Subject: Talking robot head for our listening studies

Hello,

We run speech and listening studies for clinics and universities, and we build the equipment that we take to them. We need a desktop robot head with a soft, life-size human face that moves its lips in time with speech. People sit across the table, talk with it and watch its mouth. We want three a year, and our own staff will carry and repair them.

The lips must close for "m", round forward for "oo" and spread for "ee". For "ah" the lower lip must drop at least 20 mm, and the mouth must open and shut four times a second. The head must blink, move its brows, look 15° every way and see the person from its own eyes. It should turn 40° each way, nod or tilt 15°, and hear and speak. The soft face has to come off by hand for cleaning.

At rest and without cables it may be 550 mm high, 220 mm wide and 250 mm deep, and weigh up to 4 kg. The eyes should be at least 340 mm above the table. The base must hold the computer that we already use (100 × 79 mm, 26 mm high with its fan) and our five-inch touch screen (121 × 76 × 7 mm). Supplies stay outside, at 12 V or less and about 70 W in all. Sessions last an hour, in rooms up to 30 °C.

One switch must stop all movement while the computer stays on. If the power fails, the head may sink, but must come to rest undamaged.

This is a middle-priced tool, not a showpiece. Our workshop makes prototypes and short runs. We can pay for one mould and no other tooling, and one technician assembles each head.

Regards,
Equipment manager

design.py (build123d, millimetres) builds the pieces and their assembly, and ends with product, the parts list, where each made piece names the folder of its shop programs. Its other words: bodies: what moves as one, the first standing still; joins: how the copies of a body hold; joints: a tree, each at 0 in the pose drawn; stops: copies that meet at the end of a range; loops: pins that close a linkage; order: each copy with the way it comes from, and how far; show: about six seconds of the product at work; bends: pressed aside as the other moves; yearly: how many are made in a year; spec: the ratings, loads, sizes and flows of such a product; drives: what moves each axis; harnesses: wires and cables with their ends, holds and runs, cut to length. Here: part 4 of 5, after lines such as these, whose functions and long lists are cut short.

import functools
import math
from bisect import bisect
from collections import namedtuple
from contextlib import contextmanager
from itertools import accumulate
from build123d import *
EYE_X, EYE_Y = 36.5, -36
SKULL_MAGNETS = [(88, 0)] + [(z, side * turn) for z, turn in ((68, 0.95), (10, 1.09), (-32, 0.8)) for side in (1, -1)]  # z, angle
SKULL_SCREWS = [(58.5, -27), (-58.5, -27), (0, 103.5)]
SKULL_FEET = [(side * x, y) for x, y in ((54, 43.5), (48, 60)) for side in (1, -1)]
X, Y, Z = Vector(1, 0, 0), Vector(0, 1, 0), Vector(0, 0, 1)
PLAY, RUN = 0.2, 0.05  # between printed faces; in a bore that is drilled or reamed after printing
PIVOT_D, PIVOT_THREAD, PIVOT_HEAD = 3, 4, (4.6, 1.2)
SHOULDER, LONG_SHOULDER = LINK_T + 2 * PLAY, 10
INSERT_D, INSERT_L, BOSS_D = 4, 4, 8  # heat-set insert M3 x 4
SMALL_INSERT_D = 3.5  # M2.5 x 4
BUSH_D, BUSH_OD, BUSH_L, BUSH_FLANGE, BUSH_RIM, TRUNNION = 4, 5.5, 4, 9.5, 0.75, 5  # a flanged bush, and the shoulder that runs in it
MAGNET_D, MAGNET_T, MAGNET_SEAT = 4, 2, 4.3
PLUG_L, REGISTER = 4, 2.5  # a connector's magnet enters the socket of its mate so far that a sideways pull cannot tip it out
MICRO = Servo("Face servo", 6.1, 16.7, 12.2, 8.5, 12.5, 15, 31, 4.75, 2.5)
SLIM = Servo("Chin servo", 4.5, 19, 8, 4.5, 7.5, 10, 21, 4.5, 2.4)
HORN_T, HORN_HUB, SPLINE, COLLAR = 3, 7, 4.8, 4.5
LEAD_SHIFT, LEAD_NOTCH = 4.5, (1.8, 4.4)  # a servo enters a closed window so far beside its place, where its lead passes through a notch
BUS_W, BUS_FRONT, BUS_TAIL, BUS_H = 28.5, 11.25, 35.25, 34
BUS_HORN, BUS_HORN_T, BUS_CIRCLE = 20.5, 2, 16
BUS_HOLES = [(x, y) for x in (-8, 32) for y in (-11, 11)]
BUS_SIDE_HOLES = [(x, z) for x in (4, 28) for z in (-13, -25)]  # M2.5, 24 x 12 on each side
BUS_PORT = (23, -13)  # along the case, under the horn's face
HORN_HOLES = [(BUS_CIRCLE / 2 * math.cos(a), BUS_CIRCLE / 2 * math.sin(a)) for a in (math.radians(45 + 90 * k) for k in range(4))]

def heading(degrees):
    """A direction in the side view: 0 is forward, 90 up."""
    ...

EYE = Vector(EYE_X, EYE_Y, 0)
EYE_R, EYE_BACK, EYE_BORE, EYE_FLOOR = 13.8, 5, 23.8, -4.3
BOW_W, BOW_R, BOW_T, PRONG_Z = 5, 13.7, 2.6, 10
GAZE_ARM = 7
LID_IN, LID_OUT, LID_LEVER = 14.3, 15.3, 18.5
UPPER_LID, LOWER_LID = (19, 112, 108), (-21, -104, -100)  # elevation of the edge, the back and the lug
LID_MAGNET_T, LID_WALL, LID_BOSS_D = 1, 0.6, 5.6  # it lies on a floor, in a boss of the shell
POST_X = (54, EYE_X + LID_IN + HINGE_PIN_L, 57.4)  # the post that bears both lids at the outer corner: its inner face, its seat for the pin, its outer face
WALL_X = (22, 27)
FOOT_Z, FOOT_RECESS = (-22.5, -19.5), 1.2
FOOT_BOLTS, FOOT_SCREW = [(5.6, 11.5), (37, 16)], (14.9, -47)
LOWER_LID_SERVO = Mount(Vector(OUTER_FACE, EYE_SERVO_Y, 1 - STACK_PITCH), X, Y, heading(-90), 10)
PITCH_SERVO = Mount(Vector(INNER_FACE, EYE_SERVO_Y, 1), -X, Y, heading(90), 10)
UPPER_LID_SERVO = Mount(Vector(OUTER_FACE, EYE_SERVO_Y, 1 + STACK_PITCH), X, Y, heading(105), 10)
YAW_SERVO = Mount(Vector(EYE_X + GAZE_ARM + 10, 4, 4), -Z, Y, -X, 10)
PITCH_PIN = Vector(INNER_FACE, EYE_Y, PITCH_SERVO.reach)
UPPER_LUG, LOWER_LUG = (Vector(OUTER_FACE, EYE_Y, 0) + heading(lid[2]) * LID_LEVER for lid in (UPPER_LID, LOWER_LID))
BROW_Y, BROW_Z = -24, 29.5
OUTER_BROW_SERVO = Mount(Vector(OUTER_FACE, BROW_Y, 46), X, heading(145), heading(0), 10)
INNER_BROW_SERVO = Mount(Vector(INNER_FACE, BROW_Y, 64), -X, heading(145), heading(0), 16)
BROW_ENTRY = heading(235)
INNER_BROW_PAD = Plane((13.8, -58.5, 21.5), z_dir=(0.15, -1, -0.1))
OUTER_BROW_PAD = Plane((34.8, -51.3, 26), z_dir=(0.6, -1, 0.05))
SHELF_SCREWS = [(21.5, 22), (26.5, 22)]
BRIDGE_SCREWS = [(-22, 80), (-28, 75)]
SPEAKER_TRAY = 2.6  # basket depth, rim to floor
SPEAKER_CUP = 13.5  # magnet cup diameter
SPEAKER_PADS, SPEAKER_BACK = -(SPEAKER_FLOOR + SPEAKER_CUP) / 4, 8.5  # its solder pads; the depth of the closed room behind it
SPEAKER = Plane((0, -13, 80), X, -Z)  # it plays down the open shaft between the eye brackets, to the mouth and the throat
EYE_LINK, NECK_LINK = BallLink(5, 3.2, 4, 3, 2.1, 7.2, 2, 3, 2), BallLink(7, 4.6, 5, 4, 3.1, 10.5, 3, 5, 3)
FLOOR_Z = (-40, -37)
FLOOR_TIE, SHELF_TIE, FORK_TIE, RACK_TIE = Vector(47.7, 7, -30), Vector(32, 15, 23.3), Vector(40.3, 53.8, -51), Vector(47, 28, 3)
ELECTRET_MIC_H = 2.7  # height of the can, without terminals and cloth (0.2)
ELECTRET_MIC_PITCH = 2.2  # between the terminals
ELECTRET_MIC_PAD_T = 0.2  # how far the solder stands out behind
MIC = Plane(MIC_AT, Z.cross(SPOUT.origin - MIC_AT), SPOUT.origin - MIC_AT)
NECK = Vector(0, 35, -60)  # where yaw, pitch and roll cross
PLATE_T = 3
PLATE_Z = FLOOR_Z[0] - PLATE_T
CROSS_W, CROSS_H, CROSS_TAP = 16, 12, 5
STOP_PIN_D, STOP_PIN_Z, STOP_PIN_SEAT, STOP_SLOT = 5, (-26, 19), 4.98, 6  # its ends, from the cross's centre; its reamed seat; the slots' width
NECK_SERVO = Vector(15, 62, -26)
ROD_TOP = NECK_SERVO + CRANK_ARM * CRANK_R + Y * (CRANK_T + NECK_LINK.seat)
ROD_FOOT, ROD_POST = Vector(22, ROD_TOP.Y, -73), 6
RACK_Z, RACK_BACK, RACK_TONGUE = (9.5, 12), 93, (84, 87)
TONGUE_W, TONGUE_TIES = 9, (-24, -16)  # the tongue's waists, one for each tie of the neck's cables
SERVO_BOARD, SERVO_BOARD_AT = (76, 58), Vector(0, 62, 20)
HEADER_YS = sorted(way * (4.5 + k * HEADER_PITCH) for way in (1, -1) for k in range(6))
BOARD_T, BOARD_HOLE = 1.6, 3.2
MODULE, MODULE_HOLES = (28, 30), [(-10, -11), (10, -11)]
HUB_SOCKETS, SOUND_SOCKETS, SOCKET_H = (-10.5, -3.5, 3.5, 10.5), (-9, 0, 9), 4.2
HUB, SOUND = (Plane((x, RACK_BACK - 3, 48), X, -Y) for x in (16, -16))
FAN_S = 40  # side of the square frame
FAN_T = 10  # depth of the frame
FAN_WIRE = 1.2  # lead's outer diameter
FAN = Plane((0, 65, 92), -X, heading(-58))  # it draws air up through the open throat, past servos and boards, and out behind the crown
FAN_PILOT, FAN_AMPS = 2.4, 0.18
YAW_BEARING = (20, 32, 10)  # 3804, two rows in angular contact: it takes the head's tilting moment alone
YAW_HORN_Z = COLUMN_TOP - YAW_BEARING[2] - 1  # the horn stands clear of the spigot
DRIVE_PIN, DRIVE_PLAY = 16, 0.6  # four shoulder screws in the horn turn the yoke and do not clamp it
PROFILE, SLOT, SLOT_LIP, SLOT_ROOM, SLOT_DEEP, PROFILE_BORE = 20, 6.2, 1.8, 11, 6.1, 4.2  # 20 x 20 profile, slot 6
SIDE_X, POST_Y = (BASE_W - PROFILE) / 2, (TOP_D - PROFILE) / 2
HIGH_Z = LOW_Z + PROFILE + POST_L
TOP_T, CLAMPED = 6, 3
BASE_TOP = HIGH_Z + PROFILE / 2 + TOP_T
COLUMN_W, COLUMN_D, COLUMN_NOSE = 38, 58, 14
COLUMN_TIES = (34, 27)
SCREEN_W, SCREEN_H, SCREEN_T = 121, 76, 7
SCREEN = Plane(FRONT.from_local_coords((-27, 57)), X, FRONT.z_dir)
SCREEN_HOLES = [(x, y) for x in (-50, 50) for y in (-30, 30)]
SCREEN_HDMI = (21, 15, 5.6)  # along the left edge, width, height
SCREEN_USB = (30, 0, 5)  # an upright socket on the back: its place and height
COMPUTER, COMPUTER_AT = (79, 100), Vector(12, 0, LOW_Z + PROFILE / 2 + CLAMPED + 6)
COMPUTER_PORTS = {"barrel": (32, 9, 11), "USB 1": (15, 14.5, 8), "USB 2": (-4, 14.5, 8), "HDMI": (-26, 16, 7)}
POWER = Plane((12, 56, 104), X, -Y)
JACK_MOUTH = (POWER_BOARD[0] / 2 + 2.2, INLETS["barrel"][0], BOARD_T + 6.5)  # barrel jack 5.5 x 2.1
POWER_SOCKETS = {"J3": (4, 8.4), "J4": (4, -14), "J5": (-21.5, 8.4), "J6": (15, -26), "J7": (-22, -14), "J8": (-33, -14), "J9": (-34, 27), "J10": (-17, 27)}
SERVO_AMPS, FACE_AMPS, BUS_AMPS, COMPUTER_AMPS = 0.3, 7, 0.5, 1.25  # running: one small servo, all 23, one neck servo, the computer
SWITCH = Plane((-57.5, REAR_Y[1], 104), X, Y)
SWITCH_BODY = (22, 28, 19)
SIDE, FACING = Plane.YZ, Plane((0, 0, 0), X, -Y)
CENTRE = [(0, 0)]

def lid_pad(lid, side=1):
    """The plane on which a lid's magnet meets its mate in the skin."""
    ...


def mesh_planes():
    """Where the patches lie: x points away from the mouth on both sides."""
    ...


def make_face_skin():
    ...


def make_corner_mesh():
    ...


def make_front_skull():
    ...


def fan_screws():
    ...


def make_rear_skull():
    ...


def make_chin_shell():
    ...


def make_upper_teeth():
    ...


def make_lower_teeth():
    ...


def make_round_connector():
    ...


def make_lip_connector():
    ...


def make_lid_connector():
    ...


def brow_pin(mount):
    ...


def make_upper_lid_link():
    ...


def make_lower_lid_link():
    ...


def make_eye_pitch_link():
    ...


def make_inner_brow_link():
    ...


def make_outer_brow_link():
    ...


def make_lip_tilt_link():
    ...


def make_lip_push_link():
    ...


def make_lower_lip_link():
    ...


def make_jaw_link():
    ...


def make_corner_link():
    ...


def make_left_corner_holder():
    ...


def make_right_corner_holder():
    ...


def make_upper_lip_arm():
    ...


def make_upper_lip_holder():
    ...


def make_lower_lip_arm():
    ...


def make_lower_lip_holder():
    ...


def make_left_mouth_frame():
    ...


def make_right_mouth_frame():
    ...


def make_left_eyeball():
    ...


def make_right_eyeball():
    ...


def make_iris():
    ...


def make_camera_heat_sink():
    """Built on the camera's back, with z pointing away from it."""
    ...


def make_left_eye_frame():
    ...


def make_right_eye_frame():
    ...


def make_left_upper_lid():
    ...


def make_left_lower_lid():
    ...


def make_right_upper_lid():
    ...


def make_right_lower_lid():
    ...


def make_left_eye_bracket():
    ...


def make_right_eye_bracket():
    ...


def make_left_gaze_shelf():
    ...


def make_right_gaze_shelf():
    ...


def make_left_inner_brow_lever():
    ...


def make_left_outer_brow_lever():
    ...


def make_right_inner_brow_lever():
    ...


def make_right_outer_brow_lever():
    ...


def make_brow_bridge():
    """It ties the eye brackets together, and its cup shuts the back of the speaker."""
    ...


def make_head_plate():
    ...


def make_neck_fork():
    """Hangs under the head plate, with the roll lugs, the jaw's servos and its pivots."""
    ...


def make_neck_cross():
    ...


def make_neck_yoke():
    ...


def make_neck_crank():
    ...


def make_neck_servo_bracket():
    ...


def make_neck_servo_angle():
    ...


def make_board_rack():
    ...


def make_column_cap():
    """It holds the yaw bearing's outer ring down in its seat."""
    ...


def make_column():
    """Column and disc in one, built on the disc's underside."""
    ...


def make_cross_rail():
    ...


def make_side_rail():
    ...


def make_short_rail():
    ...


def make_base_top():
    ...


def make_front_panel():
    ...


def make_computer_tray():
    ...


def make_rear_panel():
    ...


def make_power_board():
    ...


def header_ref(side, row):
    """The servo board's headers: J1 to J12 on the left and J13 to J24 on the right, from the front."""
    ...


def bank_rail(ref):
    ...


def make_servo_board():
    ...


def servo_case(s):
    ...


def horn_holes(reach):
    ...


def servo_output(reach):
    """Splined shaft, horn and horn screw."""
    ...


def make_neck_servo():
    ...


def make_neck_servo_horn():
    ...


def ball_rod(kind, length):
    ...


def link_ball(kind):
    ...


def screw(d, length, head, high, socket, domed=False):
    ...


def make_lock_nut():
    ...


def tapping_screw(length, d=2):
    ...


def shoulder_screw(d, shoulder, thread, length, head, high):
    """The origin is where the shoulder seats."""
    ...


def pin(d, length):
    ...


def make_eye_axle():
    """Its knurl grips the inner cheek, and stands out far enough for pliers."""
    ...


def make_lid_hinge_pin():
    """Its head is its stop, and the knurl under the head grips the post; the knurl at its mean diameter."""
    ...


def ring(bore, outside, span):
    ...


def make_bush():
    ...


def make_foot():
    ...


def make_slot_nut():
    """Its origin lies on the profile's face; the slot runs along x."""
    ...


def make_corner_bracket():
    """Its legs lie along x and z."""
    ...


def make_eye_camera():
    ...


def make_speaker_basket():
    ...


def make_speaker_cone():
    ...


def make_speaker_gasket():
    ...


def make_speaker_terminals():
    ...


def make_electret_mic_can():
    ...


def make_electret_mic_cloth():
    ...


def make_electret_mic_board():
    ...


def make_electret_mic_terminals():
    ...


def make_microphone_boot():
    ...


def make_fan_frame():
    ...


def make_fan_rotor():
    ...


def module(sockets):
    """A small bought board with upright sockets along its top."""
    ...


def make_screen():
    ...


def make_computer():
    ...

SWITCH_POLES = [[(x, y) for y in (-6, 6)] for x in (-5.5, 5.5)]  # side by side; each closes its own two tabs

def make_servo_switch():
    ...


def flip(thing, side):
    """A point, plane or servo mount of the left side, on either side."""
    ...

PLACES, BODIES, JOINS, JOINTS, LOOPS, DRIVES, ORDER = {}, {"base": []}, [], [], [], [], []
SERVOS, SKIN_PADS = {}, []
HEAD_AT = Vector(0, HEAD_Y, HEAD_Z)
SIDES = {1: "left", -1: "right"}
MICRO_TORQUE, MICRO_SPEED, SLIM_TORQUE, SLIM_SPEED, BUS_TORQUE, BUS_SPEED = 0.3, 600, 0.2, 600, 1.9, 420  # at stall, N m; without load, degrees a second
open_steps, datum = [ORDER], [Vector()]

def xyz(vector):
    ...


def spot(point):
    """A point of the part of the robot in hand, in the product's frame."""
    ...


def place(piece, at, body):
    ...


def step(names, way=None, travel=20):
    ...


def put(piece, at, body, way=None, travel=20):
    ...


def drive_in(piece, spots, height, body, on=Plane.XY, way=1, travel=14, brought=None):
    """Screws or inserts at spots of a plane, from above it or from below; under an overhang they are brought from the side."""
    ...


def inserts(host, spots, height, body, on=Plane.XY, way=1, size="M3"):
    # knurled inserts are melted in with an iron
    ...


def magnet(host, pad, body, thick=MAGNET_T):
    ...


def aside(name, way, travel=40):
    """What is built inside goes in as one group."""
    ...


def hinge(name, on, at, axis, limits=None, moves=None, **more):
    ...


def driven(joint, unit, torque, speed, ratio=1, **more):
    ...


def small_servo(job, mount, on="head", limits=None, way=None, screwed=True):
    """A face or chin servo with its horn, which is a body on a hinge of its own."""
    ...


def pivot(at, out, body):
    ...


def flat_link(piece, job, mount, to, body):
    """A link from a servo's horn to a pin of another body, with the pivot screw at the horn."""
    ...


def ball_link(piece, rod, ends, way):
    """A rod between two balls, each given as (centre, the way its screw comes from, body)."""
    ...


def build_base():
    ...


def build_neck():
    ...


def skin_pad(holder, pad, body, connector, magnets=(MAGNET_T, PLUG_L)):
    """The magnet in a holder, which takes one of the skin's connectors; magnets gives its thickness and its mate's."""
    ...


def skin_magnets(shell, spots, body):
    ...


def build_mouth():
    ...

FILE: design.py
def build_eye(side):
    name, title, out, centre = SIDES[side], SIDES[side].capitalize(), X * side, flip(EYE, side)
    frame = hinge(f"{name} eye pitch", "head", centre, X, (-20, 20), f"{name} eye frame")
    ball = hinge(f"{name} eye yaw", frame, centre, Z, (-20, 20), f"{name} eyeball")
    upper, lower = hinge(f"{name} upper lid", "head", centre, X, (-7, 31)), hinge(f"{name} lower lid", "head", centre, X, (-8, 6))
    yaw, gaze_pin = flip(YAW_SERVO, side), centre + out * GAZE_ARM
    levers = [(lower, lower, LOWER_LID_SERVO, LOWER_LUG, "Lower lid link", LID_LEVER), (f"{name} eye pitch", frame, PITCH_SERVO, PITCH_PIN, "Eye pitch link", PITCH_PIN.Z),
              (upper, upper, UPPER_LID_SERVO, UPPER_LUG, "Upper lid link", LID_LEVER)]
    with aside(f"{name} eye module", [Z * 4, -Y * 100]):
        bracket = put(f"{title} eye bracket", Vector(), "head")
        for job, _, mount, _, _, lever in levers:
            entry = [Z * (UPPER_LID_SERVO.at.Z + LEAD_SHIFT - mount.at.Z), mount.out * side * 20]
            driven(job, small_servo(job, flip(mount, side), way=entry), MICRO_TORQUE, MICRO_SPEED, lever / mount.reach)
        with aside(f"{name} eye", [Z * 6.5, -Y * 50]):
            globe = put(f"{title} eyeball", centre, ball)
            camera = put("Eye camera", Plane(centre + Y * EYE_FLOOR, X, -Y), ball, Y)
            sink = put("Camera heat sink", Plane(centre + Y * EYE_FLOOR, out, Y), ball, Y)  # bedded in heat-conducting epoxy
            JOINS.extend([[camera, globe, "glue"], [sink, camera, "glue"], [sink, globe, "glue"]])
            JOINS.append([put("Iris", centre, ball, -Y), globe, "glue"])
            ball_link("Gaze rod", f"{name} gaze rod", [(gaze_pin, Z, ball), (yaw.pin - Z * EYE_LINK.seat, -Z, f"{name} eye yaw horn")], Y)
            put("Tapping screw 2x12", gaze_pin + Z * EYE_LINK.top, ball, Z, 25)
            put(f"{title} eye frame", centre, frame, Y)
            for way in (Z, -Z):
                pivot(centre + way * PRONG_Z, way, frame)
            for body, edges, way in ((upper, UPPER_LID, heading(60)), (lower, LOWER_LID, heading(-65))):
                with aside(f"{body} with its magnet", way, 20):
                    skin_pad(put(body.capitalize(), centre, body), lid_pad(edges, side), body, "Lid connector", (LID_MAGNET_T, LID_MAGNET_T))
        JOINS.append([put("Eye axle", Plane(centre - out * (EYE_R + 0.5), z_dir=-out), "head", -out), bracket, "press"])
        JOINS.append([put("Lid hinge pin", Plane((side * POST_X[1], EYE_Y, 0), z_dir=out), "head", out, 8), bracket, "press"])
        for job, body, mount, lug, piece, _ in levers:
            flat_link(piece, job, flip(mount, side), flip(lug, side), body)
            pivot(flip(lug, side), mount.out * side, body)
        for which, mount, pad, limits in (("inner", INNER_BROW_SERVO, INNER_BROW_PAD, (-10, 5)), ("outer", OUTER_BROW_SERVO, OUTER_BROW_PAD, (-13, 6))):
            job, mount = f"{name} {which} brow", flip(mount, side)
            driven(job, small_servo(job, mount, way=[mount.out * 5.4, BROW_ENTRY * LEAD_SHIFT, mount.out * 20]), MICRO_TORQUE, MICRO_SPEED)
            root = Vector(mount.at.X, BROW_Y, BROW_Z)
            lever = put(f"{title} {which} brow lever", Vector(), hinge(job, "head", root, X, limits), -Y)
            put("Brow axle screw", Plane(root - mount.out * (LONG_SHOULDER - PLAY), z_dir=mount.out), "head", mount.out)
            flat_link(f"{which} brow link".capitalize(), job, mount, brow_pin(mount), job)
            pivot(brow_pin(mount), mount.out, job)
            skin_pad(lever, flip(pad, side), job, "Brow connector")
        with aside(f"{name} gaze servo", out):
            put(f"{title} gaze shelf", Vector(), "head")
            driven(f"{name} eye yaw", small_servo(f"{name} eye yaw", yaw), MICRO_TORQUE, MICRO_SPEED, GAZE_ARM / yaw.reach)
        drive_in("Tapping screw 2x12", SHELF_SCREWS, side * WALL_X[0], "head", SIDE, -side)
        put("Screw M2x10 with thread lock", Plane(yaw.pin - Z * (EYE_LINK.seat + EYE_LINK.top), z_dir=-Z), f"{name} eye yaw horn", -Z, 11)
    drive_in("Screw M3x6", [(side * x, y) for x, y in FOOT_BOLTS], FOOT_Z[1], "head", travel=8)
    drive_in("Tapping screw 2x6.5", [(side * FOOT_SCREW[0], FOOT_SCREW[1])], FOOT_Z[1] - FOOT_RECESS, "head", travel=8)


def close_head():
    with aside("speaker on its bridge", Z):
        bridge = put("Brow bridge", Vector(), "head")
        with aside("speaker with its lead", SPEAKER.z_dir, 20):
            speaker = step([place(f"Speaker {part}", SPEAKER, "head") for part in ("basket", "cone", "gasket", "terminals")])
        JOINS.append([speaker[0], bridge, "glue"])
    for side in SIDES:
        drive_in("Tapping screw 2x12", BRIDGE_SCREWS, side * WALL_X[1], "head", SIDE, side)
    with aside("rear skull", Y, 120):
        skull = put("Rear skull", Vector(), "head")
        inserts(skull, SKULL_FEET, FLOOR_Z[0], "head", way=-1)
        inserts(skull, SKULL_SCREWS, 0, "head", FACING)
        step([place(f"Head fan {part}", FAN, "head") for part in ("frame", "rotor")], FAN.z_dir)
        drive_in("Tapping screw 2.9x16", fan_screws(), FAN_T, "head", FAN, travel=20)
    drive_in("Screw M3x6", SKULL_FEET, PLATE_Z, "head", way=-1, travel=7)
    with aside("front skull", -Y, 80):
        skull = put("Front skull", Vector(), "head")
        skin_magnets(skull, SKULL_MAGNETS, "head")
    drive_in("Screw M3x6", SKULL_SCREWS, CLAMPED, "head", FACING, travel=35)
    # On the bench every connector is buttoned into the skin, and bedded in silicone adhesive. Then the skin is stretched over the head
    # and each magnet is pressed into its socket. Only those on the skull stand under "joins": the others move with bodies of their own
    with aside("face", -Y, 90):
        skin = put("Face skin", Vector(), "head")
        for pad in mesh_planes():  # the skin comes from its mould with both patches in it
            JOINS.append([skin, put("Corner mesh", pad, "head", -pad.z_dir, 8), "overmould"])
        for number, (other, pad, body, piece, thick) in enumerate(SKIN_PADS, 1):
            with aside(f"connector {number}", -pad.z_dir, 8):
                connector = put(piece, pad, body)
                own = magnet(connector, -pad, body, thick)
            if body == "head":
                JOINS.append([connector, skin, "snap"])
            JOINS.append([own, other, "magnet"])


build_base()
datum.append(HEAD_AT)
build_neck()
build_mouth()
build_eye(1)
build_eye(-1)
close_head()


# ---- Wiring
# Rails. Both come from a supply outside that gives twice its fuse's current, and pass that fuse and a reverse-blocking transistor on the power board.
# Each has one pole of the switch, which cuts every servo while the computer stays on.
#   5 V, 30 A (XT60 inlet, 15 A fuse): XT30 pair up the column to the servo board; eight banks of three headers, each behind a 2.5 A resettable fuse.
#   All 23 servos take 7 A running and 23 A for a moment. The supply is trimmed to 5.3 V, which leaves 4.9 V at the servos when all of them run.
#   12 V, 10 A (barrel inlet, 5 A fuse): the computer ahead of the switch; behind it, each with a 1.5 A resettable fuse, bus A (yaw servo, then left neck servo)
#   and bus B (right neck servo).
#   3.3 V: a regulator on each board, for its chips. 5 V of the computer's USB ports: screen, hub, cameras and sound module.
# Face, chin and jaw servos: own potentiometer and bridge, a three-wire lead to a header, pulses from two PCA9685 on the computer's I2C.
# Neck servos: own magnetic encoder and bridge, on the one-wire bus from the computer's serial port. No joint has a brake.
# Eye cameras and sound module: USB through the hub; speaker and microphone: the sound module.
# The head's fan runs from the 24th header whenever the servos have power. The computer's fan is part of its kit.
HARNESSES = []
SERVO_WIRE, SPEAKER_WIRE, FINE_WIRE, BUS_WIRE, SIGNAL_WIRE, POWER_WIRE = (f"AWG{gauge} silicone" for gauge in (26, 28, 32, 22, 26, 16))
USB_CORES = [("VBUS", "red", 0.3), ("D-", "white", 0.01), ("D+", "green", 0.01), ("GND", "black", 0.3)]
HUB_AMPS = 0.5  # hub, both cameras and the sound module
RACK, OPEN_HEAD = "Board rack-1", "@speaker on its bridge"  # the head is wired at the last step before its skull goes on


def end(on, by, at, out, row=None, **more):
    return {"on": on, "by": by, "at": spot(at), "out": xyz(out), **({} if row is None else {"row": xyz(row)}), **more}


def on_board(board, ref, **more):
    return {"board": f"{board} board-1", "ref": ref, **more}


def hold(at, along, **by):
    return {**by, "at": spot(at), "along": xyz(Vector(along).normalized())}


def run(*way, side=1, **more):
    """Ends, holds, free lengths, and the points between them as they lie on the left side."""
    return {"via": [spot(flip(Vector(v), side)) if isinstance(v, tuple) else v for v in way], **more}


def harness(name, ends, runs, holds=None, **more):
    HARNESSES.append({"name": name, "ends": ends, "holds": holds or {}, "runs": runs, **more})


def servo_leads(name, side, rows, runs, holds=None):
    """The leads of small servos, each to its row of the servo board."""
    ends, wires = {}, []
    for job, row in rows.items():
        copy, mount = SERVOS[job]
        ref = header_ref(side, row)
        ends[job] = end(copy, "lead", mount.plane.from_local_coords((mount.servo.tail, 0, 4 - mount.servo.bottom)), mount.tail, mount.plane.y_dir, pitch=1)
        ends[f"{job} plug"] = on_board("Servo", ref, keyed="numbered sleeve")
        cores = [(f"PWM{ref[1:]}", "orange", 0.01), (bank_rail(ref), "red", SERVO_AMPS), ("GND", "brown", SERVO_AMPS)]
        wires += [[net, f"{job}.{k}", f"{job} plug.{k}", f"{SERVO_WIRE} {colour}", amps] for k, (net, colour, amps) in enumerate(cores, 1)]
    harness(name, ends, runs, holds, wires=wires, after=OPEN_HEAD)


def usb_wires(a, b):
    return [[net, f"{a}.{k}", f"{b}.{k}", f"{FINE_WIRE} {colour}", amps] for k, (net, colour, amps) in enumerate(USB_CORES, 1)]


def bus_wires(branch, a, b, servos=1):
    cores = [("GND", "black", servos * BUS_AMPS), (f"+12V_{branch}", "red", servos * BUS_AMPS), ("BUS", "blue", 0.01)]
    return [[net, f"{a}.{k}", f"{b}.{k}", f"{BUS_WIRE} {colour}", amps] for k, (net, colour, amps) in enumerate(cores, 1)]


def module_socket(piece, plane, x, pins):
    return end(f"{piece}-1", f"JST SH {pins}", plane.from_local_coords((x, MODULE[1] / 2 - 2.5, BOARD_T + SOCKET_H)), plane.z_dir, X, keyed="label")


def yaw_port(side):
    return end("Neck servo-1", "JST EH 3", (side * BUS_W / 2, NECK.Y + BUS_PORT[0], YAW_HORN_Z + BUS_PORT[1]), X * side, Z)


def tilt_port(side):
    return end(f"Neck servo-{2 + (side < 0)}", "JST EH 3", flip(NECK_SERVO + Vector(BUS_W / 2, BUS_PORT[1], BUS_PORT[0]), side), X * side, Y)


# job, row on the servo board, free length, way
EYE_LEADS = [("eye yaw", 0, 60, [(53, 28, 35), (49, 34, 48), (40, 38, 54), (33, 38.5, 48)]),
             ("eye pitch", 1, 95, [(36, 21, 1), (40, 31, 3), (42, 38, 15), (44, 42, 42), (39, 42, 52), (33, 42, 48)]),
             ("lower lid", 2, 110, [(13, 18, -9), (9, 20, 0), (9, 19, 18), (12, 30, 36), (19, 42, 51), (27, 46, 54), (32, 46, 47)]),
             ("upper lid", 3, 85, [(15, 19, 16), (15, 28, 24), (15, 44, 38), (20, 49, 51), (27, 50, 54), (32, 50, 47)]),
             ("outer brow", 4, 95, [(15, 0, 61), (17, 22, 65), (27, 45, 63), (32, 53, 52)]),
             ("inner brow", 5, 100, [(34, 0, 78), (33, 25, 79), (32, 49, 70), (32, 57, 54)])]


def wire_side(side):
    name, title = SIDES[side], SIDES[side].capitalize()
    for job, row, length, way in EYE_LEADS:
        job = f"{name} {job}"
        servo_leads(f"{job} lead".capitalize(), side, {job: row}, [run(job, length, *way, f"{job} plug", side=side)])
    jaw = f"{name} jaw"
    servo_leads(f"{title} jaw lead", side, {jaw: 11}, [run(jaw, 52, (24, 53, -53), (34, 58, -54), (44, 59, -54), (47, 56, -49), "plate", 125, (47, 56, -20), (47, 78, 15), (45, 85, 42), (39, 85, 51), (33, 85.5, 47), f"{jaw} plug", side=side)],
                {"plate": hold((side * 46, 53.8, PLATE_Z + PLATE_T / 2), Z, by="glue", on="Head plate-1")})
    lift, draw, chin = f"{name} corner lift", f"{name} corner draw", "lower lip push" if side > 0 else "lower lip lift"
    rows, ys = {lift: 6, draw: 7, chin: 8}, [SERVO_BOARD_AT.Y + y for y in HEADER_YS]
    ways = [(lift, 26, (23, 9, -48), (31, 10.5, -49), "under"), (draw, 32, (23, 10, -60), (31, 11, -54), "under"),
            (chin, 60, (22, -2, -82), (28, 3, -70), (32, 7, -55), "under"), ("under", 17, "floor", 46, (45, 19, -14), "rack", 48, (47, 36, 22), (50, 50, 34), "fan")]
    ways += [("fan", 33 + 2 * row, (47, (ys[row] + 64) / 2, 50), (40, ys[row], 55), (33, ys[row], 49), f"{job} plug") for job, row in rows.items()]
    holds = {"under": hold((side * 39, 8.5, -45), (side * 2, 0, 3)), "floor": hold(flip(FLOOR_TIE - X * 3.5, side), Z, tie=f"{title} mouth frame-1"),
             "rack": hold(flip(RACK_TIE + Y * 3.8, side), Z, tie=RACK), "fan": hold((side * 50, 57, 40), (0, 1, 1))}
    servo_leads(f"{title} mouth loom", side, rows, [run(*way, side=side) for way in ways], holds)
    lip = "upper lip lift" if side > 0 else "upper lip tilt"
    rows, ways = {lip: 9}, [(lip, 76, (33, -14, -30), (42, -9, -30), (52, 2, -24), (52, 22, -8), "rack")]
    if side > 0:
        rows["upper lip push"] = 10
        ways.append(("upper lip push", 55, (30, 19.5, -30), (37, 23, -29), (49, 27, -20), "rack"))
    ways += [("rack", 64 + 4 * row, (53, 33, 16), (56, 54, 26), (52, ys[row] - 4, 44), (42, ys[row], 55), (33, ys[row], 49), f"{job} plug") for job, row in rows.items()]
    servo_leads(f"{title} upper lip loom", side, rows, [run(*way, side=side) for way in ways], {"rack": hold(flip(RACK_TIE + Vector(3.2, 0, 3.5), side), Z, tie=RACK)})
    ends = {"camera": end(f"Eye camera-{1 + (side < 0)}", "lead", flip(EYE, side) + Y * EYE_FLOOR, Y, X, pitch=0.8), "hub": module_socket("USB hub", HUB, HUB_SOCKETS[2 + (side > 0)], 4)}
    way = run("camera", 72, (35, -33, 1), (31, -26, 6), (31, -19, 15), (33, -9, 25), (33, 4, 27), "shelf", side=side)["via"]
    way += run(108 - 10 * side, (side * 27, 32, 38), (18 + 8 * side, 58, 68), (23 + 3.5 * side, 73, 63), "hub")["via"]
    harness(f"{title} camera lead", ends, [{"via": way, "cover": "twisted"}], {"shelf": hold(flip(SHELF_TIE + Z * 2.7, side), Y, tie=f"{title} gaze shelf-1")},
            wires=usb_wires("camera", "hub"), after=OPEN_HEAD)


def wire_sound():
    ends = {"hub": module_socket("USB hub", HUB, HUB_SOCKETS[0], 4), "sound": module_socket("Sound module", SOUND, SOUND_SOCKETS[2], 4)}
    harness("Sound module link", ends, [run("hub", 34, (5.5, 75, 61), (-1, 69, 62), (-7, 75, 61), "sound", cover="twisted")], wires=usb_wires("hub", "sound"), after=OPEN_HEAD)
    # Both leads are soldered on the bench, before speaker and microphone go into their seats
    pads, slot = (SPEAKER.from_local_coords((0, SPEAKER_PADS, -deep)) for deep in (SPEAKER_TRAY + 1.3, SPEAKER_BACK + 1))
    ends = {"speaker": end("Speaker terminals-1", "solder", pads, -SPEAKER.z_dir, X, pitch=0.2 * SPEAKER_CUP, after="Speaker terminals-1"), "sound": module_socket("Sound module", SOUND, SOUND_SOCKETS[1], 2)}
    harness("Speaker lead", ends, [run("speaker", 5, "slot", 102, (-1, -3, 93), (-6, 4, 94), (-10, 26, 82), (-14, 56, 67), (-16, 72, 61), "sound", cover="twisted")], {"slot": hold(slot, Z, by="glue", on="Brow bridge-1")},
            wires=[[f"SPEAKER{pole}", f"speaker.{k}", f"sound.{k}", f"{SPEAKER_WIRE} {colour}", 0.25] for k, (pole, colour) in enumerate([("+", "red"), ("-", "black")], 1)], after=OPEN_HEAD)
    pads = MIC.origin - MIC.z_dir * (ELECTRET_MIC_H + ELECTRET_MIC_PAD_T + 0.6)
    ends = {"microphone": end("Microphone terminals-1", "solder", pads, -MIC.z_dir, MIC.x_dir, pitch=ELECTRET_MIC_PITCH, after="Microphone terminals-1"), "sound": module_socket("Sound module", SOUND, SOUND_SOCKETS[0], 2)}
    way = run("microphone", 60, (-18.5, -46, -49), (-19.5, -46.5, -39), (-30, -44, -34), (-39, -36, -35), "floor", 88, (-50, -8, -24), (-57, 22, -5), "shelf",
              100, (-54, 45, 58), (-36, 62, 68), (-26, 73, 63), "sound", cover="twisted")
    holds = {"floor": hold((-43, -22, FLOOR_Z[1] + 1), Y, by="tape", on="Right mouth frame-1"), "shelf": hold((-59, 30, 21), Z, by="glue", on="Right gaze shelf-1")}
    harness("Microphone lead", ends, [way], holds,
            wires=[[net, f"microphone.{k}", f"sound.{k}", f"{FINE_WIRE} {colour}", 0.001] for k, (net, colour) in enumerate([("MIC", "white"), ("GND", "black")], 1)], after=OPEN_HEAD)


def wire_fan():
    ref = header_ref(-1, 10)
    ends = {"fan": end("Head fan frame-1", "lead", FAN.from_local_coords((0, -FAN_S / 2, FAN_WIRE / 2)), -FAN.y_dir, X, pitch=FAN_WIRE), "plug": on_board("Servo", ref, keyed="numbered sleeve")}
    wires = [[net, f"fan.{k}", f"plug.{k + 1}", f"{SPEAKER_WIRE} {colour}", FAN_AMPS] for k, (net, colour) in enumerate([(bank_rail(ref), "red"), ("GND", "black")], 1)]
    harness("Fan lead", ends, [run("fan", 150, (-4, 34, 104), (-22, 24, 95), (-40, 46, 82), (-37, 76, 62), (-32, 81.5, 50), "plug", cover="twisted")], wires=wires, after="@rear skull")


def wire_neck():
    """The leads that cross the neck; their points in the base are given from the floor."""
    def low(*point):
        return tuple(Vector(point) - HEAD_AT)

    harness("Neck bus loop", {"yaw": yaw_port(1), "tilt": tilt_port(1)},
            [run("yaw", 104, (32, 62, -116), (48, 72, -102), (52, 68, -78), (45, 55, -62), "fork", 60, (44.5, 52, -40), (45, 49, -15), (40, 49, -4), "tilt")],
            {"fork": hold(FORK_TIE + Vector(3.7, -0.9, 0), Z, tie="Neck fork-1")}, wires=bus_wires("A", "yaw", "tilt"), after=OPEN_HEAD)
    ends = {"5 V out": on_board("Power", "J5"), "I2C out": on_board("Power", "J10"), "bus A": on_board("Power", "J7"), "bus B": on_board("Power", "J8"),
            "5 V in": on_board("Servo", "J25"), "I2C in": on_board("Servo", "J26"), "yaw": yaw_port(-1), "tilt": tilt_port(-1)}
    holds = {"gather": hold(low(-4, 5, 145), (0, -0.2, 1)), "column": hold(low(0, 21, BASE_TOP + COLUMN_TIES[0]), Z, tie="Column-1"),
             "tongue": hold((0, RACK_TONGUE[0] - 3.6, TONGUE_TIES[0]), Z, tie=RACK, after=OPEN_HEAD)}
    ends = {name: {**plug, "after": OPEN_HEAD} for name, plug in ends.items()}  # it is tied into the bare column, and plugged in last
    runs = [run(name, length, "gather") for name, length in (("5 V out", 48), ("I2C out", 45), ("bus A", 74), ("bus B", 77))]
    runs += [run("gather", 63, low(-2, 10, 170), "column", cover="ties"), run("column", 186, low(0, 30, 220), low(0, 58, 250), low(0, 62, 295), low(0, 40, 330), "tongue", cover="braid"),
             run("column", 98, low(-4, 27, 222), low(-15, 34, 236), low(-27, 25, 252), low(-25, 14, 263), "yaw"), run("tongue", 29, "5 V in"), run("tongue", 36, "I2C in"),
             run("tongue", 90, (-8, 80, -6), (-28, 76, 3), (-43, 62, 1), (-40, 50, -3), "tilt")]
    wires = [[net, f"5 V out.{k}", f"5 V in.{k}", f"{POWER_WIRE} {colour}", FACE_AMPS] for k, (net, colour) in enumerate([("GND", "black"), ("+5V", "red")], 1)]
    cores = [[net, str(k), str(k), colour, 0.01] for k, (net, colour) in enumerate([("GND>SCREEN", "black"), ("SDA", "white"), ("SCL", "yellow")], 1)]
    harness("Neck loom", ends, runs, holds, wires=wires + bus_wires("A", "bus A", "yaw", 2) + bus_wires("B", "bus B", "tilt"),
            cables=[{"kind": "3x0.08 screened robot cable", "d": 2.6, "from": "I2C out", "to": "I2C in", "cores": cores}], after="Column-1")
    ends = {"computer": computer_port("USB 1", "USB-A"), "hub": module_socket("USB hub", HUB, HUB_SOCKETS[1], 4)}
    holds = {"rail": hold(low(SIDE_X - 6, 5, HIGH_Z - PROFILE / 2 - 1.6), Y, by="tape", on="Short rail-6"), "column": hold(low(0, COLUMN_D / 2 + 1.6, BASE_TOP + COLUMN_TIES[1]), Z, tie="Column-1"),
             "tongue": hold((0, RACK_TONGUE[1] + 1.6, TONGUE_TIES[1]), Z, tie=RACK)}
    way = run("computer", 165, low(100, 12, 45), low(106, -10, 85), low(86, -24, 125), "rail", 160, low(64, 34, 142), low(32, 46, 144), low(6, 52, 153), low(0, 50, 172), low(0, 36, 183), "column",
              200, low(7, 40, 220), low(12, 68, 260), low(11, 60, 303), low(7, 42.5, 333), "tongue", 135, (0, 96, 3), (0, 103, 18), (0, 94, 29), (4, 74, 34), (10, 64, 48), (12.5, 72, 59), "hub")
    cores = [[net, str(k), str(k), colour, HUB_AMPS if net in ("VBUS", "GND") else amps] for k, (net, colour, amps) in enumerate(USB_CORES, 1)]
    harness("Head USB cable", ends, [way], holds, cables=[{"kind": "black USB robot cable 4x0.08", "d": 2.8, "from": "computer", "to": "hub", "cores": cores}], after=OPEN_HEAD)


def computer_port(name, plug):
    at, _, high = COMPUTER_PORTS[name]
    return end("Computer-1", plug, COMPUTER_AT + Vector(COMPUTER[0] / 2 + 1, at, BOARD_T + high / 2) - datum[-1], X, Y)


def wire_base():
    for volts, ref, tabs, size, amps, length, depth in ((5, "J3", SWITCH_POLES[0], POWER_WIRE, FACE_AMPS, 160, -2), (12, "J4", SWITCH_POLES[1], "AWG18 silicone", 3 * BUS_AMPS, 135, 8)):
        ends = {"board": on_board("Power", ref), **{f"tab {k}": end("Servo power switch-1", "spade 6.3", SWITCH.from_local_coords((*tab, -SWITCH_BODY[2] - 4)), -Y, X) for k, tab in enumerate(tabs, 1)}}
        z = POWER.origin.Z + POWER_SOCKETS[ref][1]
        spades = [ends[f"tab {k}"]["at"] for k in (1, 2)]
        runs = [run("board", length - 10 * k, (14, 24, z - 4), (-20, depth, (z + high) / 2 - 6), (x + 4, depth + 14, high), f"tab {k}") for k, (x, _, high) in enumerate(spades, 1)]
        wires = [[net, f"board.{k}", f"tab {k}.1", f"{size} {'red' if volts == 5 else 'yellow'}", amps] for k, net in enumerate([f"{volts}V_FUSED", f"+{volts}V"], 1)]
        harness(f"Switch wires {volts} V", ends, runs, wires=wires, after="@rear panel")
    header = COMPUTER_AT + Vector(-22.4, 46.5, BOARD_T + 2.5)
    signals = [("DIR", 11, "green"), ("RX", 10, "grey"), ("TX", 8, "violet"), ("GND", 6, "black"), ("SCL", 5, "yellow"), ("SDA", 3, "white")]
    harness("Control leads", {"board": on_board("Power", "J9"), "computer": end("Computer-1", "Dupont 2x6", header, Z, X, keyed="pin 1 marked")},
            [run("board", 115, (-28, 27, 127), (-36, 20, 102), (-26, 28, 74), (-12, 43, 61), "computer")],
            wires=[[net, f"board.{k}", f"computer.{pin}", f"{SIGNAL_WIRE} {colour}", 0.01] for k, (net, pin, colour) in enumerate(signals, 1)], after="@rear panel")
    cores = [["12V_FUSED", "1", "1", "red", COMPUTER_AMPS], ["GND", "2", "2", "black", COMPUTER_AMPS]]
    harness("Computer supply", {"board": on_board("Power", "J6"), "computer": computer_port("barrel", "barrel")},
            [run("board", 140, (32, 20, 78), (55, 13, 78), (88, 26, 72), (104, 32, 55), (94, 32, 40), "computer")], cables=[{"kind": "2x0.5 cable", "d": 4, "from": "board", "to": "computer", "cores": cores}], after="@rear panel")
    socket = end("Screen-1", "HDMI", SCREEN.from_local_coords((-SCREEN_W / 2, SCREEN_HDMI[0], -SCREEN_T - SCREEN_HDMI[2] / 2)), -X, SCREEN.y_dir)
    harness("HDMI cable", {"computer": computer_port("HDMI", "HDMI"), "screen": socket},
            [run("computer", 430, (112, -26, 44), (116, -26, 76), (80, -26, 92), (0, -26, 76), (-90, -26, 62), (-140, -45, 72), (-146, -78, 98), "screen")],
            cables=[{"kind": "black HDMI cable", "d": 4.5, "from": "computer", "to": "screen", "amps": 0.05}])
    socket = end("Screen-1", "micro USB", SCREEN.from_local_coords((*SCREEN_USB[:2], -SCREEN_T - SCREEN_USB[2])), -SCREEN.z_dir, X)
    harness("Screen USB cable", {"computer": computer_port("USB 2", "USB-A"), "screen": socket},
            [run("computer", 195, (96, -4, 42), (98, -4, 66), (70, -4, 76), (28, -10, 67), (5, -36, 66), "screen")],
            cables=[{"kind": "black USB cable", "d": 3.2, "from": "computer", "to": "screen", "amps": 0.4}])
    inlets = {"J1": on_board("Power", "J1", out=xyz(X)), "J2": end("Power board-1", "barrel", POWER.from_local_coords(JACK_MOUTH), X, Z, keyed="label")}
    for volts, ref, x, length, kind, d, cores in ((5, "J1", 135, 222, "2x2.5", 7.5, [["GND", "1", "1", "black", FACE_AMPS], ["5V_IN", "2", "2", "red", FACE_AMPS]]),
                                                  (12, "J2", 150, 215, "2x1", 5, [["12V_IN", "1", "1", "red", 3], ["GND", "2", "2", "black", 3]])):
        harness(f"Supply lead {volts} V", {"inlet": inlets[ref], "supply": {"by": "open", "at": [x, 175, 4], "out": [0, -1, 0]}},
                [run("inlet", length, (x, 58, 76), (x, 108, 15), "supply")], cables=[{"kind": f"{kind} cable", "d": d, "from": "inlet", "to": "supply", "cores": cores}])


for each in SIDES:
    wire_side(each)
wire_sound()
wire_fan()
wire_neck()
datum.pop()
wire_base()


def copies(piece, shape):
    return [at * shape for at in PLACES[piece]]


if __name__ == "__main__":
    assembly = Compound(children=[
        *copies("Cross rail", make_cross_rail()),  # Cross rail
        *copies("Side rail", make_side_rail()),  # Side rail
        *copies("Short rail", make_short_rail()),  # Short rail
        *copies("Base top", make_base_top()),  # Base top
        *copies("Front panel", make_front_panel()),  # Front panel
        *copies("Rear panel", make_rear_panel()),  # Rear panel
        *copies("Computer tray", make_computer_tray()),  # Computer tray
        *copies("Column", make_column()),  # Column
        *copies("Column cap", make_column_cap()),  # Column cap
        *copies("Power board", make_power_board()),  # Power board
        *copies("Servo board", make_servo_board()),  # Servo board
        *copies("Head plate", make_head_plate()),  # Head plate
        *copies("Neck crank", make_neck_crank()),  # Neck crank
        *copies("Neck cross", make_neck_cross()),  # Neck cross
        *copies("Neck servo angle", make_neck_servo_angle()),  # Neck servo angle
        *copies("Neck servo bracket", make_neck_servo_bracket()),  # Neck servo bracket
        *copies("Rear skull", make_rear_skull()),  # Rear skull
        *copies("Front skull", make_front_skull()),  # Front skull
        *copies("Chin shell", make_chin_shell()),  # Chin shell
        *copies("Neck yoke", make_neck_yoke()),  # Neck yoke
        *copies("Neck fork", make_neck_fork()),  # Neck fork
        *copies("Board rack", make_board_rack()),  # Board rack
        *copies("Brow bridge", make_brow_bridge()),  # Brow bridge
        *copies("Left mouth frame", make_left_mouth_frame()),  # Left mouth frame
        *copies("Right mouth frame", make_right_mouth_frame()),  # Right mouth frame
        *copies("Left eye bracket", make_left_eye_bracket()),  # Left eye bracket
        *copies("Right eye bracket", make_right_eye_bracket()),  # Right eye bracket
        *copies("Left gaze shelf", make_left_gaze_shelf()),  # Left gaze shelf
        *copies("Right gaze shelf", make_right_gaze_shelf()),  # Right gaze shelf
        *copies("Left eye frame", make_left_eye_frame()),  # Left eye frame

        *copies("Right eye frame", make_right_eye_frame()),  # Right eye frame
        *copies("Left inner brow lever", make_left_inner_brow_lever()),  # Left inner brow lever
        *copies("Right inner brow lever", make_right_inner_brow_lever()),  # Right inner brow lever
        *copies("Left outer brow lever", make_left_outer_brow_lever()),  # Left outer brow lever
        *copies("Right outer brow lever", make_right_outer_brow_lever()),  # Right outer brow lever
        *copies("Left corner holder", make_left_corner_holder()),  # Left corner holder
        *copies("Right corner holder", make_right_corner_holder()),  # Right corner holder
        *copies("Upper lid link", make_upper_lid_link()),  # Upper lid link
        *copies("Lower lid link", make_lower_lid_link()),  # Lower lid link
        *copies("Eye pitch link", make_eye_pitch_link()),  # Eye pitch link
        *copies("Inner brow link", make_inner_brow_link()),  # Inner brow link
        *copies("Outer brow link", make_outer_brow_link()),  # Outer brow link
        *copies("Corner link", make_corner_link()),  # Corner link
        *copies("Jaw link", make_jaw_link()),  # Jaw link
        *copies("Upper lip arm", make_upper_lip_arm()),  # Upper lip arm
        *copies("Upper lip holder", make_upper_lip_holder()),  # Upper lip holder
        *copies("Lip tilt link", make_lip_tilt_link()),  # Lip tilt link
        *copies("Lip push link", make_lip_push_link()),  # Lip push link
        *copies("Lower lip arm", make_lower_lip_arm()),  # Lower lip arm
        *copies("Lower lip link", make_lower_lip_link()),  # Lower lip link
        *copies("Lower lip holder", make_lower_lip_holder()),  # Lower lip holder
        *copies("Left upper lid", make_left_upper_lid()),  # Left upper lid
        *copies("Right upper lid", make_right_upper_lid()),  # Right upper lid
        *copies("Left lower lid", make_left_lower_lid()),  # Left lower lid
        *copies("Right lower lid", make_right_lower_lid()),  # Right lower lid
        *copies("Left eyeball", make_left_eyeball()),  # Left eyeball
        *copies("Right eyeball", make_right_eyeball()),  # Right eyeball
        *copies("Upper teeth", make_upper_teeth()),  # Upper teeth
        *copies("Lower teeth", make_lower_teeth()),  # Lower teeth
        *copies("Iris", make_iris()),  # Iris
        *copies("Lip connector", make_lip_connector()),  # Lip connector
        *copies("Corner connector", make_round_connector()),  # Corner connector
        *copies("Brow connector", make_round_connector()),  # Brow connector
        *copies("Skull connector", make_round_connector()),  # Skull connector
        *copies("Lid connector", make_lid_connector()),  # Lid connector
        *copies("Face skin", make_face_skin()),  # Face skin
        *copies("Corner mesh", make_corner_mesh()),  # Corner mesh
        *copies("Camera heat sink", make_camera_heat_sink()),  # Camera heat sink
        *copies("Face servo", servo_case(MICRO)),  # Face servo
        *copies("Face servo horn 10", servo_output(10)),  # Face servo horn 10
        *copies("Face servo horn 13", servo_output(13)),  # Face servo horn 13
        *copies("Face servo horn 16", servo_output(16)),  # Face servo horn 16
        *copies("Chin servo", servo_case(SLIM)),  # Chin servo
        *copies("Chin servo horn 10", servo_output(10)),  # Chin servo horn 10
        *copies("Chin servo horn 13", servo_output(13)),  # Chin servo horn 13
        *copies("Neck servo", make_neck_servo()),  # Neck servo
        *copies("Neck servo horn", make_neck_servo_horn()),  # Neck servo horn
        *copies("Yaw bearing outer ring", ring(24.2, YAW_BEARING[1], (0, YAW_BEARING[2]))),  # Yaw bearing outer ring
        *copies("Yaw bearing inner ring", ring(YAW_BEARING[0], 23.8, (0, YAW_BEARING[2]))),  # Yaw bearing inner ring
        *copies("Neck bush", make_bush()),  # Neck bush
        *copies("Jaw bush", make_bush()),  # Jaw bush
        *copies("Trunnion screw", shoulder_screw(BUSH_D, TRUNNION, 3, CROSS_TAP, 7, 2)),  # Trunnion screw
        *copies("Neck stop pin", pin(STOP_PIN_D, STOP_PIN_Z[1] - STOP_PIN_Z[0])),  # Neck stop pin
        *copies("Neck rod", ball_rod(NECK_LINK, (ROD_TOP - ROD_FOOT).length)),  # Neck rod
        *copies("Neck rod ball", link_ball(NECK_LINK)),  # Neck rod ball
        *copies("Gaze rod", ball_rod(EYE_LINK, YAW_SERVO.at.Y - EYE_Y)),  # Gaze rod
        *copies("Gaze rod ball", link_ball(EYE_LINK)),  # Gaze rod ball
        *copies("Pivot screw", shoulder_screw(PIVOT_D, SHOULDER, 2, PIVOT_THREAD, *PIVOT_HEAD)),  # Pivot screw
        *copies("Horn pivot screw", shoulder_screw(PIVOT_D, SHOULDER, 2, HORN_T, *PIVOT_HEAD)),  # Horn pivot screw
        *copies("Brow axle screw", shoulder_screw(PIVOT_D, LONG_SHOULDER, 2, 5, *PIVOT_HEAD)),  # Brow axle screw
        *copies("Yaw drive screw", shoulder_screw(PIVOT_D, DRIVE_PIN, 2, HORN_T, *PIVOT_HEAD)),  # Yaw drive screw
        *copies("Eye axle", make_eye_axle()),  # Eye axle
        *copies("Lid hinge pin", make_lid_hinge_pin()),  # Lid hinge pin
        *copies("Magnet 4x1", pin(MAGNET_D, LID_MAGNET_T)),  # Magnet 4x1
        *copies("Magnet 4x2", pin(MAGNET_D, MAGNET_T)),  # Magnet 4x2
        *copies("Magnet 4x4", pin(MAGNET_D, PLUG_L)),  # Magnet 4x4
        *copies("Eye camera", make_eye_camera()),  # Eye camera
        *copies("Speaker basket", make_speaker_basket()),  # Speaker basket
        *copies("Speaker cone", make_speaker_cone()),  # Speaker cone
        *copies("Speaker gasket", make_speaker_gasket()),  # Speaker gasket
        *copies("Speaker terminals", make_speaker_terminals()),  # Speaker terminals
        *copies("Microphone can", make_electret_mic_can()),  # Microphone can
        *copies("Microphone cloth", make_electret_mic_cloth()),  # Microphone cloth
        *copies("Microphone board", make_electret_mic_board()),  # Microphone board
        *copies("Microphone terminals", make_electret_mic_terminals()),  # Microphone terminals
        *copies("Microphone boot", make_microphone_boot()),  # Microphone boot
        *copies("Head fan frame", make_fan_frame()),  # Head fan frame
        *copies("Head fan rotor", make_fan_rotor()),  # Head fan rotor
        *copies("USB hub", module(HUB_SOCKETS)),  # USB hub
        *copies("Sound module", module(SOUND_SOCKETS)),  # Sound module
        *copies("Computer", make_computer()),  # Computer
        *copies("Screen", make_screen()),  # Screen
        *copies("Servo power switch", make_servo_switch()),  # Servo power switch
        *copies("Corner bracket", make_corner_bracket()),  # Corner bracket
        *copies("Slot nut", make_slot_nut()),  # Slot nut
        *copies("Foot", make_foot()),  # Foot
        *copies("Heat-set insert M3", ring(3, INSERT_D, (-INSERT_L, 0))),  # Heat-set insert M3
        *copies("Heat-set insert M2.5", ring(2.5, SMALL_INSERT_D, (-INSERT_L, 0))),  # Heat-set insert M2.5
        *copies("Lock nut", make_lock_nut()),  # Lock nut
        *copies("Screw M3x20", screw(3, 20, 5.5, 3, 2.5)),  # Screw M3x20
        *copies("Screw M2x10 with thread lock", screw(2, 10, 3.8, 2, 1.5)),  # Screw M2x10 with thread lock
        *copies("Frame screw", screw(4, 8, 7.6, 2.2, 2.5, True)),  # Frame screw
        *copies("Screw M3x6", screw(3, 6, 5.7, 1.65, 2, True)),  # Screw M3x6
        *copies("Screw M3x8", screw(3, 8, 5.7, 1.65, 2, True)),  # Screw M3x8
        *copies("Screw M3x10", screw(3, 10, 5.7, 1.65, 2, True)),  # Screw M3x10
        *copies("Screw M3x12 with thread lock", screw(3, 12, 5.5, 3, 2.5)),  # Screw M3x12 with thread lock
        *copies("Screw M2.5x6", screw(2.5, 6, 4.5, 2.5, 2)),  # Screw M2.5x6
        *copies("Screw M2x6 with thread lock", screw(2, 6, 3.8, 2, 1.5)),  # Screw M2x6 with thread lock
        *copies("Tapping screw 2x6.5", tapping_screw(6.5)),  # Tapping screw 2x6.5
        *copies("Tapping screw 2x12", tapping_screw(12)),  # Tapping screw 2x12
        *copies("Tapping screw 2.9x16", tapping_screw(16, 2.9)),  # Tapping screw 2.9x16
    ])


def made(folder, material, finish):
    return {"folder": folder, "material": material, "finish": finish}


def bought(name, material, grams, finish=None, **more):
    return {"bought": name, "material": material, "finish": finish or material, "grams": grams, **more}


def tapped(d, pitch, spots, start, length):
    return [{"male": False, "d": d, "pitch": pitch, "from": [x, y, start], "to": [x, y, start + length]} for x, y in spots]


def neck_servo_taps():
    sides = [{"male": False, "d": 2.5, "pitch": 0.45, "from": [x, side * BUS_W / 2, z], "to": [x, side * (BUS_W / 2 - 5), z]} for x, z in BUS_SIDE_HOLES for side in SIDES]
    return tapped(2.5, 0.45, BUS_HOLES, -BUS_HORN_T - BUS_H, 5) + sides


def horn_taps(reach):
    return tapped(2, 0.4, [(r, 0) for r in horn_holes(reach)], 0, -HORN_T)


def stud(d, pitch, length):
    return [{"male": True, "d": d, "pitch": pitch, "from": [0, 0, 0], "to": [0, 0, -length]}]


def pose(seconds, single, paired):
    """Every driven joint goes to its rest, but for those named: one by one, or left and right alike."""
    rest = {drive["joint"]: 0 for drive in DRIVES}
    return {"move": rest | single | {f"{side} {joint}": value for joint, value in paired.items() for side in SIDES.values()}, "seconds": seconds}


BLACK, GRAPHITE, GREY, WHITE, STEEL = "#232324 plastic", "#302f2f plastic", "#5b5c60 plastic", "#f4f1ec plastic", "stainless steel"
FACE_SERVO = "micro servo 14 g, metal gears, potentiometer, 5 V, 0.3 N m, 0.1 s for 60 degrees, with aluminium horn"
CHIN_SERVO = "slim servo 9 g, metal gears, potentiometer, 5 V, 0.2 N m, 0.1 s for 60 degrees, with aluminium horn"
BUS_SERVO = "serial bus servo 28.5 x 46.5 x 34, metal gears, 12-bit magnetic encoder, 12 V, 1.9 N m, 70 rpm"
LOUDSPEAKER, MICROPHONE = "small loudspeaker 28 x 5, 8 ohm, 0.5 W", "electret microphone capsule 6 x 2.7, solder pads, -42 dB"
NECK_ROD, GAZE_ROD = "ball link rod M3 with two ball ends", "ball link rod M2 with two ball ends"
BEARING, BUSH = "double-row angular contact ball bearing 3804-2RS, 20 x 32 x 10", "flanged polymer plain bearing 4 x 5.5 x 4"
HEAD_FAN = "axial fan 40 x 40 x 10, 5 V 0.9 W, 11 m3/h"

product = {
    "name": "Emo desktop lip-syncing robot head",
    "yearly": 3,
    "pieces": {
        "Cross rail": made("cross_rail", "aluminium 6063-T6", "black anodised"),
        "Side rail": made("side_rail", "aluminium 6063-T6", "black anodised"),
        "Short rail": made("short_rail", "aluminium 6063-T6", "black anodised"),
        "Base top": made("base_top", "PETG", BLACK),
        "Front panel": made("front_panel", "PETG", BLACK),
        "Rear panel": made("rear_panel", "PETG", BLACK),
        "Computer tray": made("computer_tray", "PETG", BLACK),
        "Column": made("column", "PETG", BLACK),
        "Column cap": made("column_cap", "aluminium 6061-T6", "black anodised"),
        "Power board": made("power_board", "FR4", "green plastic"),
        "Servo board": made("servo_board", "FR4", "green plastic"),
        "Head plate": made("head_plate", "aluminium 6061-T6", "black anodised"),
        "Neck crank": made("neck_crank", "aluminium 6061-T6", "aluminium"),
        "Neck cross": made("neck_cross", "aluminium 6061-T6", "aluminium"),
        "Neck servo angle": made("neck_servo_angle", "aluminium 5052-H32", "aluminium"),
        "Neck servo bracket": made("neck_servo_bracket", "aluminium 5052-H32", "aluminium"),
        "Rear skull": made("rear_skull", "PA12", GRAPHITE),
        "Front skull": made("front_skull", "PA12", GRAPHITE),
        "Chin shell": made("chin_shell", "PA12", GRAPHITE),
        "Neck yoke": made("neck_yoke", "PA12", BLACK),
        "Neck fork": made("neck_fork", "PA12", BLACK),
        "Board rack": made("board_rack", "PA12", BLACK),
        "Brow bridge": made("brow_bridge", "PA12", BLACK),
        "Left mouth frame": made("left_mouth_frame", "PA12", BLACK),
        "Right mouth frame": made("right_mouth_frame", "PA12", BLACK),
        "Left eye bracket": made("left_eye_bracket", "PA12", BLACK),
        "Right eye bracket": made("right_eye_bracket", "PA12", BLACK),
        "Left gaze shelf": made("left_gaze_shelf", "PA12", BLACK),
        "Right gaze shelf": made("right_gaze_shelf", "PA12", BLACK),
        "Left eye frame": made("left_eye_frame", "PA12", GREY),
        "Right eye frame": made("right_eye_frame", "PA12", GREY),
        "Left inner brow lever": made("left_inner_brow_lever", "PA12", GREY),
        "Right inner brow lever": made("right_inner_brow_lever", "PA12", GREY),
        "Left outer brow lever": made("left_outer_brow_lever", "PA12", GREY),
        "Right outer brow lever": made("right_outer_brow_lever", "PA12", GREY),
        "Left corner holder": made("left_corner_holder", "PA12", GREY),
        "Right corner holder": made("right_corner_holder", "PA12", GREY),
        "Upper lid link": made("upper_lid_link", "PA12", GREY),
        "Lower lid link": made("lower_lid_link", "PA12", GREY),
        "Eye pitch link": made("eye_pitch_link", "PA12", GREY),
        "Inner brow link": made("inner_brow_link", "PA12", GREY),
        "Outer brow link": made("outer_brow_link", "PA12", GREY),
        "Corner link": made("corner_link", "PA12", GREY),
        "Jaw link": made("jaw_link", "PA12", BLACK),
        "Upper lip arm": made("upper_lip_arm", "PA12", GREY),
        "Upper lip holder": made("upper_lip_holder", "PA12", GREY),
        "Lip tilt link": made("lip_tilt_link", "PA12", GREY),
        "Lip push link": made("lip_push_link", "PA12", GREY),
        "Lower lip arm": made("lower_lip_arm", "PA12", GREY),
        "Lower lip link": made("lower_lip_link", "PA12", GREY),
        "Lower lip holder": made("lower_lip_holder", "PA12", GREY),
        "Left upper lid": made("left_upper_lid", "resin", BLACK),
        "Right upper lid": made("right_upper_lid", "resin", BLACK),
        "Left lower lid": made("left_lower_lid", "resin", BLACK),
        "Right lower lid": made("right_lower_lid", "resin", BLACK),
        "Left eyeball": made("left_eyeball", "PA12", WHITE),
        "Right eyeball": made("right_eyeball", "PA12", WHITE),
        "Upper teeth": made("upper_teeth", "resin", WHITE),
        "Lower teeth": made("lower_teeth", "resin", WHITE),
        "Iris": made("iris", "resin", "#1e120e plastic"),
        "Lip connector": made("lip_connector", "resin", GREY),
        "Corner connector": made("round_connector", "resin", GREY),
        "Brow connector": made("round_connector", "resin", GREY),
        "Skull connector": made("round_connector", "resin", GREY),
        "Lid connector": made("lid_connector", "resin", GREY),
        "Face skin": made("face_skin", "silicone", "#bdabcc rubber"),
        "Corner mesh": made("corner_mesh", "fabric", "#bdabcc fabric"),
        "Camera heat sink": made("camera_heat_sink", "aluminium 1050-H14", "black anodised"),
        "Face servo": bought(FACE_SERVO, "PA6-GF30", 12.5, "black plastic"),
        "Face servo horn 10": bought(FACE_SERVO, "aluminium", 1.5, threads=horn_taps(10)),
        "Face servo horn 13": bought(FACE_SERVO, "aluminium", 1.5, threads=horn_taps(13)),
        "Face servo horn 16": bought(FACE_SERVO, "aluminium", 1.5, threads=horn_taps(16)),
        "Chin servo": bought(CHIN_SERVO, "aluminium", 7.7, "black plastic"),
        "Chin servo horn 10": bought(CHIN_SERVO, "aluminium", 1.3, threads=horn_taps(10)),
        "Chin servo horn 13": bought(CHIN_SERVO, "aluminium", 1.3, threads=horn_taps(13)),
        "Neck servo": bought(BUS_SERVO, "PA6-GF30", 59, "black plastic", threads=neck_servo_taps()),
        "Neck servo horn": bought(BUS_SERVO, "aluminium", 6, "black anodised", threads=tapped(2, 0.4, HORN_HOLES, 0, -4)),
        "Yaw bearing outer ring": bought(BEARING, "bearing steel 100Cr6", 15, "steel"),
        "Yaw bearing inner ring": bought(BEARING, "bearing steel 100Cr6", 8, "steel"),
        "Neck bush": bought(BUSH, "acetal (POM)", 0.12, GREY),
        "Jaw bush": bought(BUSH, "acetal (POM)", 0.12, GREY),
        "Trunnion screw": bought("low-head shoulder screw 4 x 5, M3, with thread lock", STEEL, 1.4, threads=stud(3, 0.5, CROSS_TAP)),
        "Neck stop pin": bought("hardened dowel pin 5 m6 x 45, steel, ISO 8734", "bearing steel 100Cr6", 6.9, "steel"),
        "Neck rod": bought(NECK_ROD, STEEL, 3.5, "blackened steel"),
        "Neck rod ball": bought(NECK_ROD, "brass", 1.3),
        "Gaze rod": bought(GAZE_ROD, STEEL, 1.2, "blackened steel"),
        "Gaze rod ball": bought(GAZE_ROD, "brass", 0.5),
        "Pivot screw": bought("thread-forming shoulder screw for plastics, shoulder 3 x 2.4, thread 2 x 4", STEEL, 0.35, threads=stud(2, -0.6, PIVOT_THREAD)),
        "Horn pivot screw": bought("low-head shoulder screw 3 x 2.4, M2 x 3, with thread lock", STEEL, 0.35, threads=stud(2, 0.4, HORN_T)),
        "Brow axle screw": bought("thread-forming shoulder screw for plastics, shoulder 3 x 10, thread 2 x 5", STEEL, 0.8, threads=stud(2, -0.6, 5)),
        "Yaw drive screw": bought("low-head shoulder screw 3 x 16, M2 x 3, with thread lock", STEEL, 1.1, threads=stud(2, 0.4, HORN_T)),
        "Eye axle": bought("hinge pin 3 x 20, knurled at one end", STEEL, 1.1),
        "Lid hinge pin": bought("round-head hinge pin 2 x 5, knurled under the head", STEEL, 0.18),
        "Magnet 4x1": {"bought": "MAGNET 4x1"},
        "Magnet 4x2": {"bought": "MAGNET 4x2"},
        "Magnet 4x4": {"bought": "MAGNET 4x4"},
        "Eye camera": bought("USB colour camera module 8 x 8 with lens and lead, 5 V 0.6 W", "FR4", 1, "black plastic"),
        "Speaker basket": bought(LOUDSPEAKER, "zinc steel", 5.2),
        "Speaker cone": bought(LOUDSPEAKER, "paper or polyester film", 0.16, "black", flexible=True),
        "Speaker gasket": bought(LOUDSPEAKER, "grey board", 0.08, "grey"),
        "Speaker terminals": bought(LOUDSPEAKER, "epoxy board with solder pads", 0.03, "green"),
        "Microphone can": bought(MICROPHONE, "aluminium", 0.16),
        "Microphone cloth": bought(MICROPHONE, "polyester cloth", 0.001, "black"),
        "Microphone board": bought(MICROPHONE, "glass epoxy board", 0.084, "green"),
        "Microphone terminals": bought(MICROPHONE, "tinned copper", 0.004, "tin"),
        "Microphone boot": bought("rubber boot for a 6 mm microphone capsule", "silicone", 0.15, "black rubber"),
        "Head fan frame": bought(HEAD_FAN, "PBT-GF30", 9.9, "black plastic"),
        "Head fan rotor": bought(HEAD_FAN, "PBT-GF30", 6.8, "black plastic"),
        "USB hub": bought("USB 2.0 hub module, three ports, JST SH sockets, 5 V 0.3 W", "FR4", 4, "blue plastic"),
        "Sound module": bought("USB sound module with microphone input and amplifier, JST SH sockets, 5 V 1 W", "FR4", 4, "blue plastic"),
        "Computer": bought("edge computer kit 100 x 79 with heat sink and fan, 12 V 15 W", "FR4", 175, "black anodised"),
        "Screen": bought("5 inch HDMI touch screen 121 x 76, 5 V 2 W", "glass", 120, "#23204f plastic", threads=tapped(2.5, 0.45, SCREEN_HOLES, -SCREEN_T, 4)),
        "Servo power switch": bought("two-pole rocker switch 22 x 28, snap-in, 20 A 14 V DC", "PA6", 14, "red plastic"),
        "Corner bracket": bought("die-cast corner bracket 20 x 20 x 17 for slot 6 profile", "aluminium", 7, "black paint"),
        "Slot nut": bought("T-slot nut M4 for 20 mm profile, slot 6", "steel", 1.8, "zinc steel", threads=tapped(4, 0.7, CENTRE, -0.8, -4.4)),
        "Foot": {"bought": "FOOT 16x2"},
        "Heat-set insert M3": {"bought": "INSERT M3x4"},
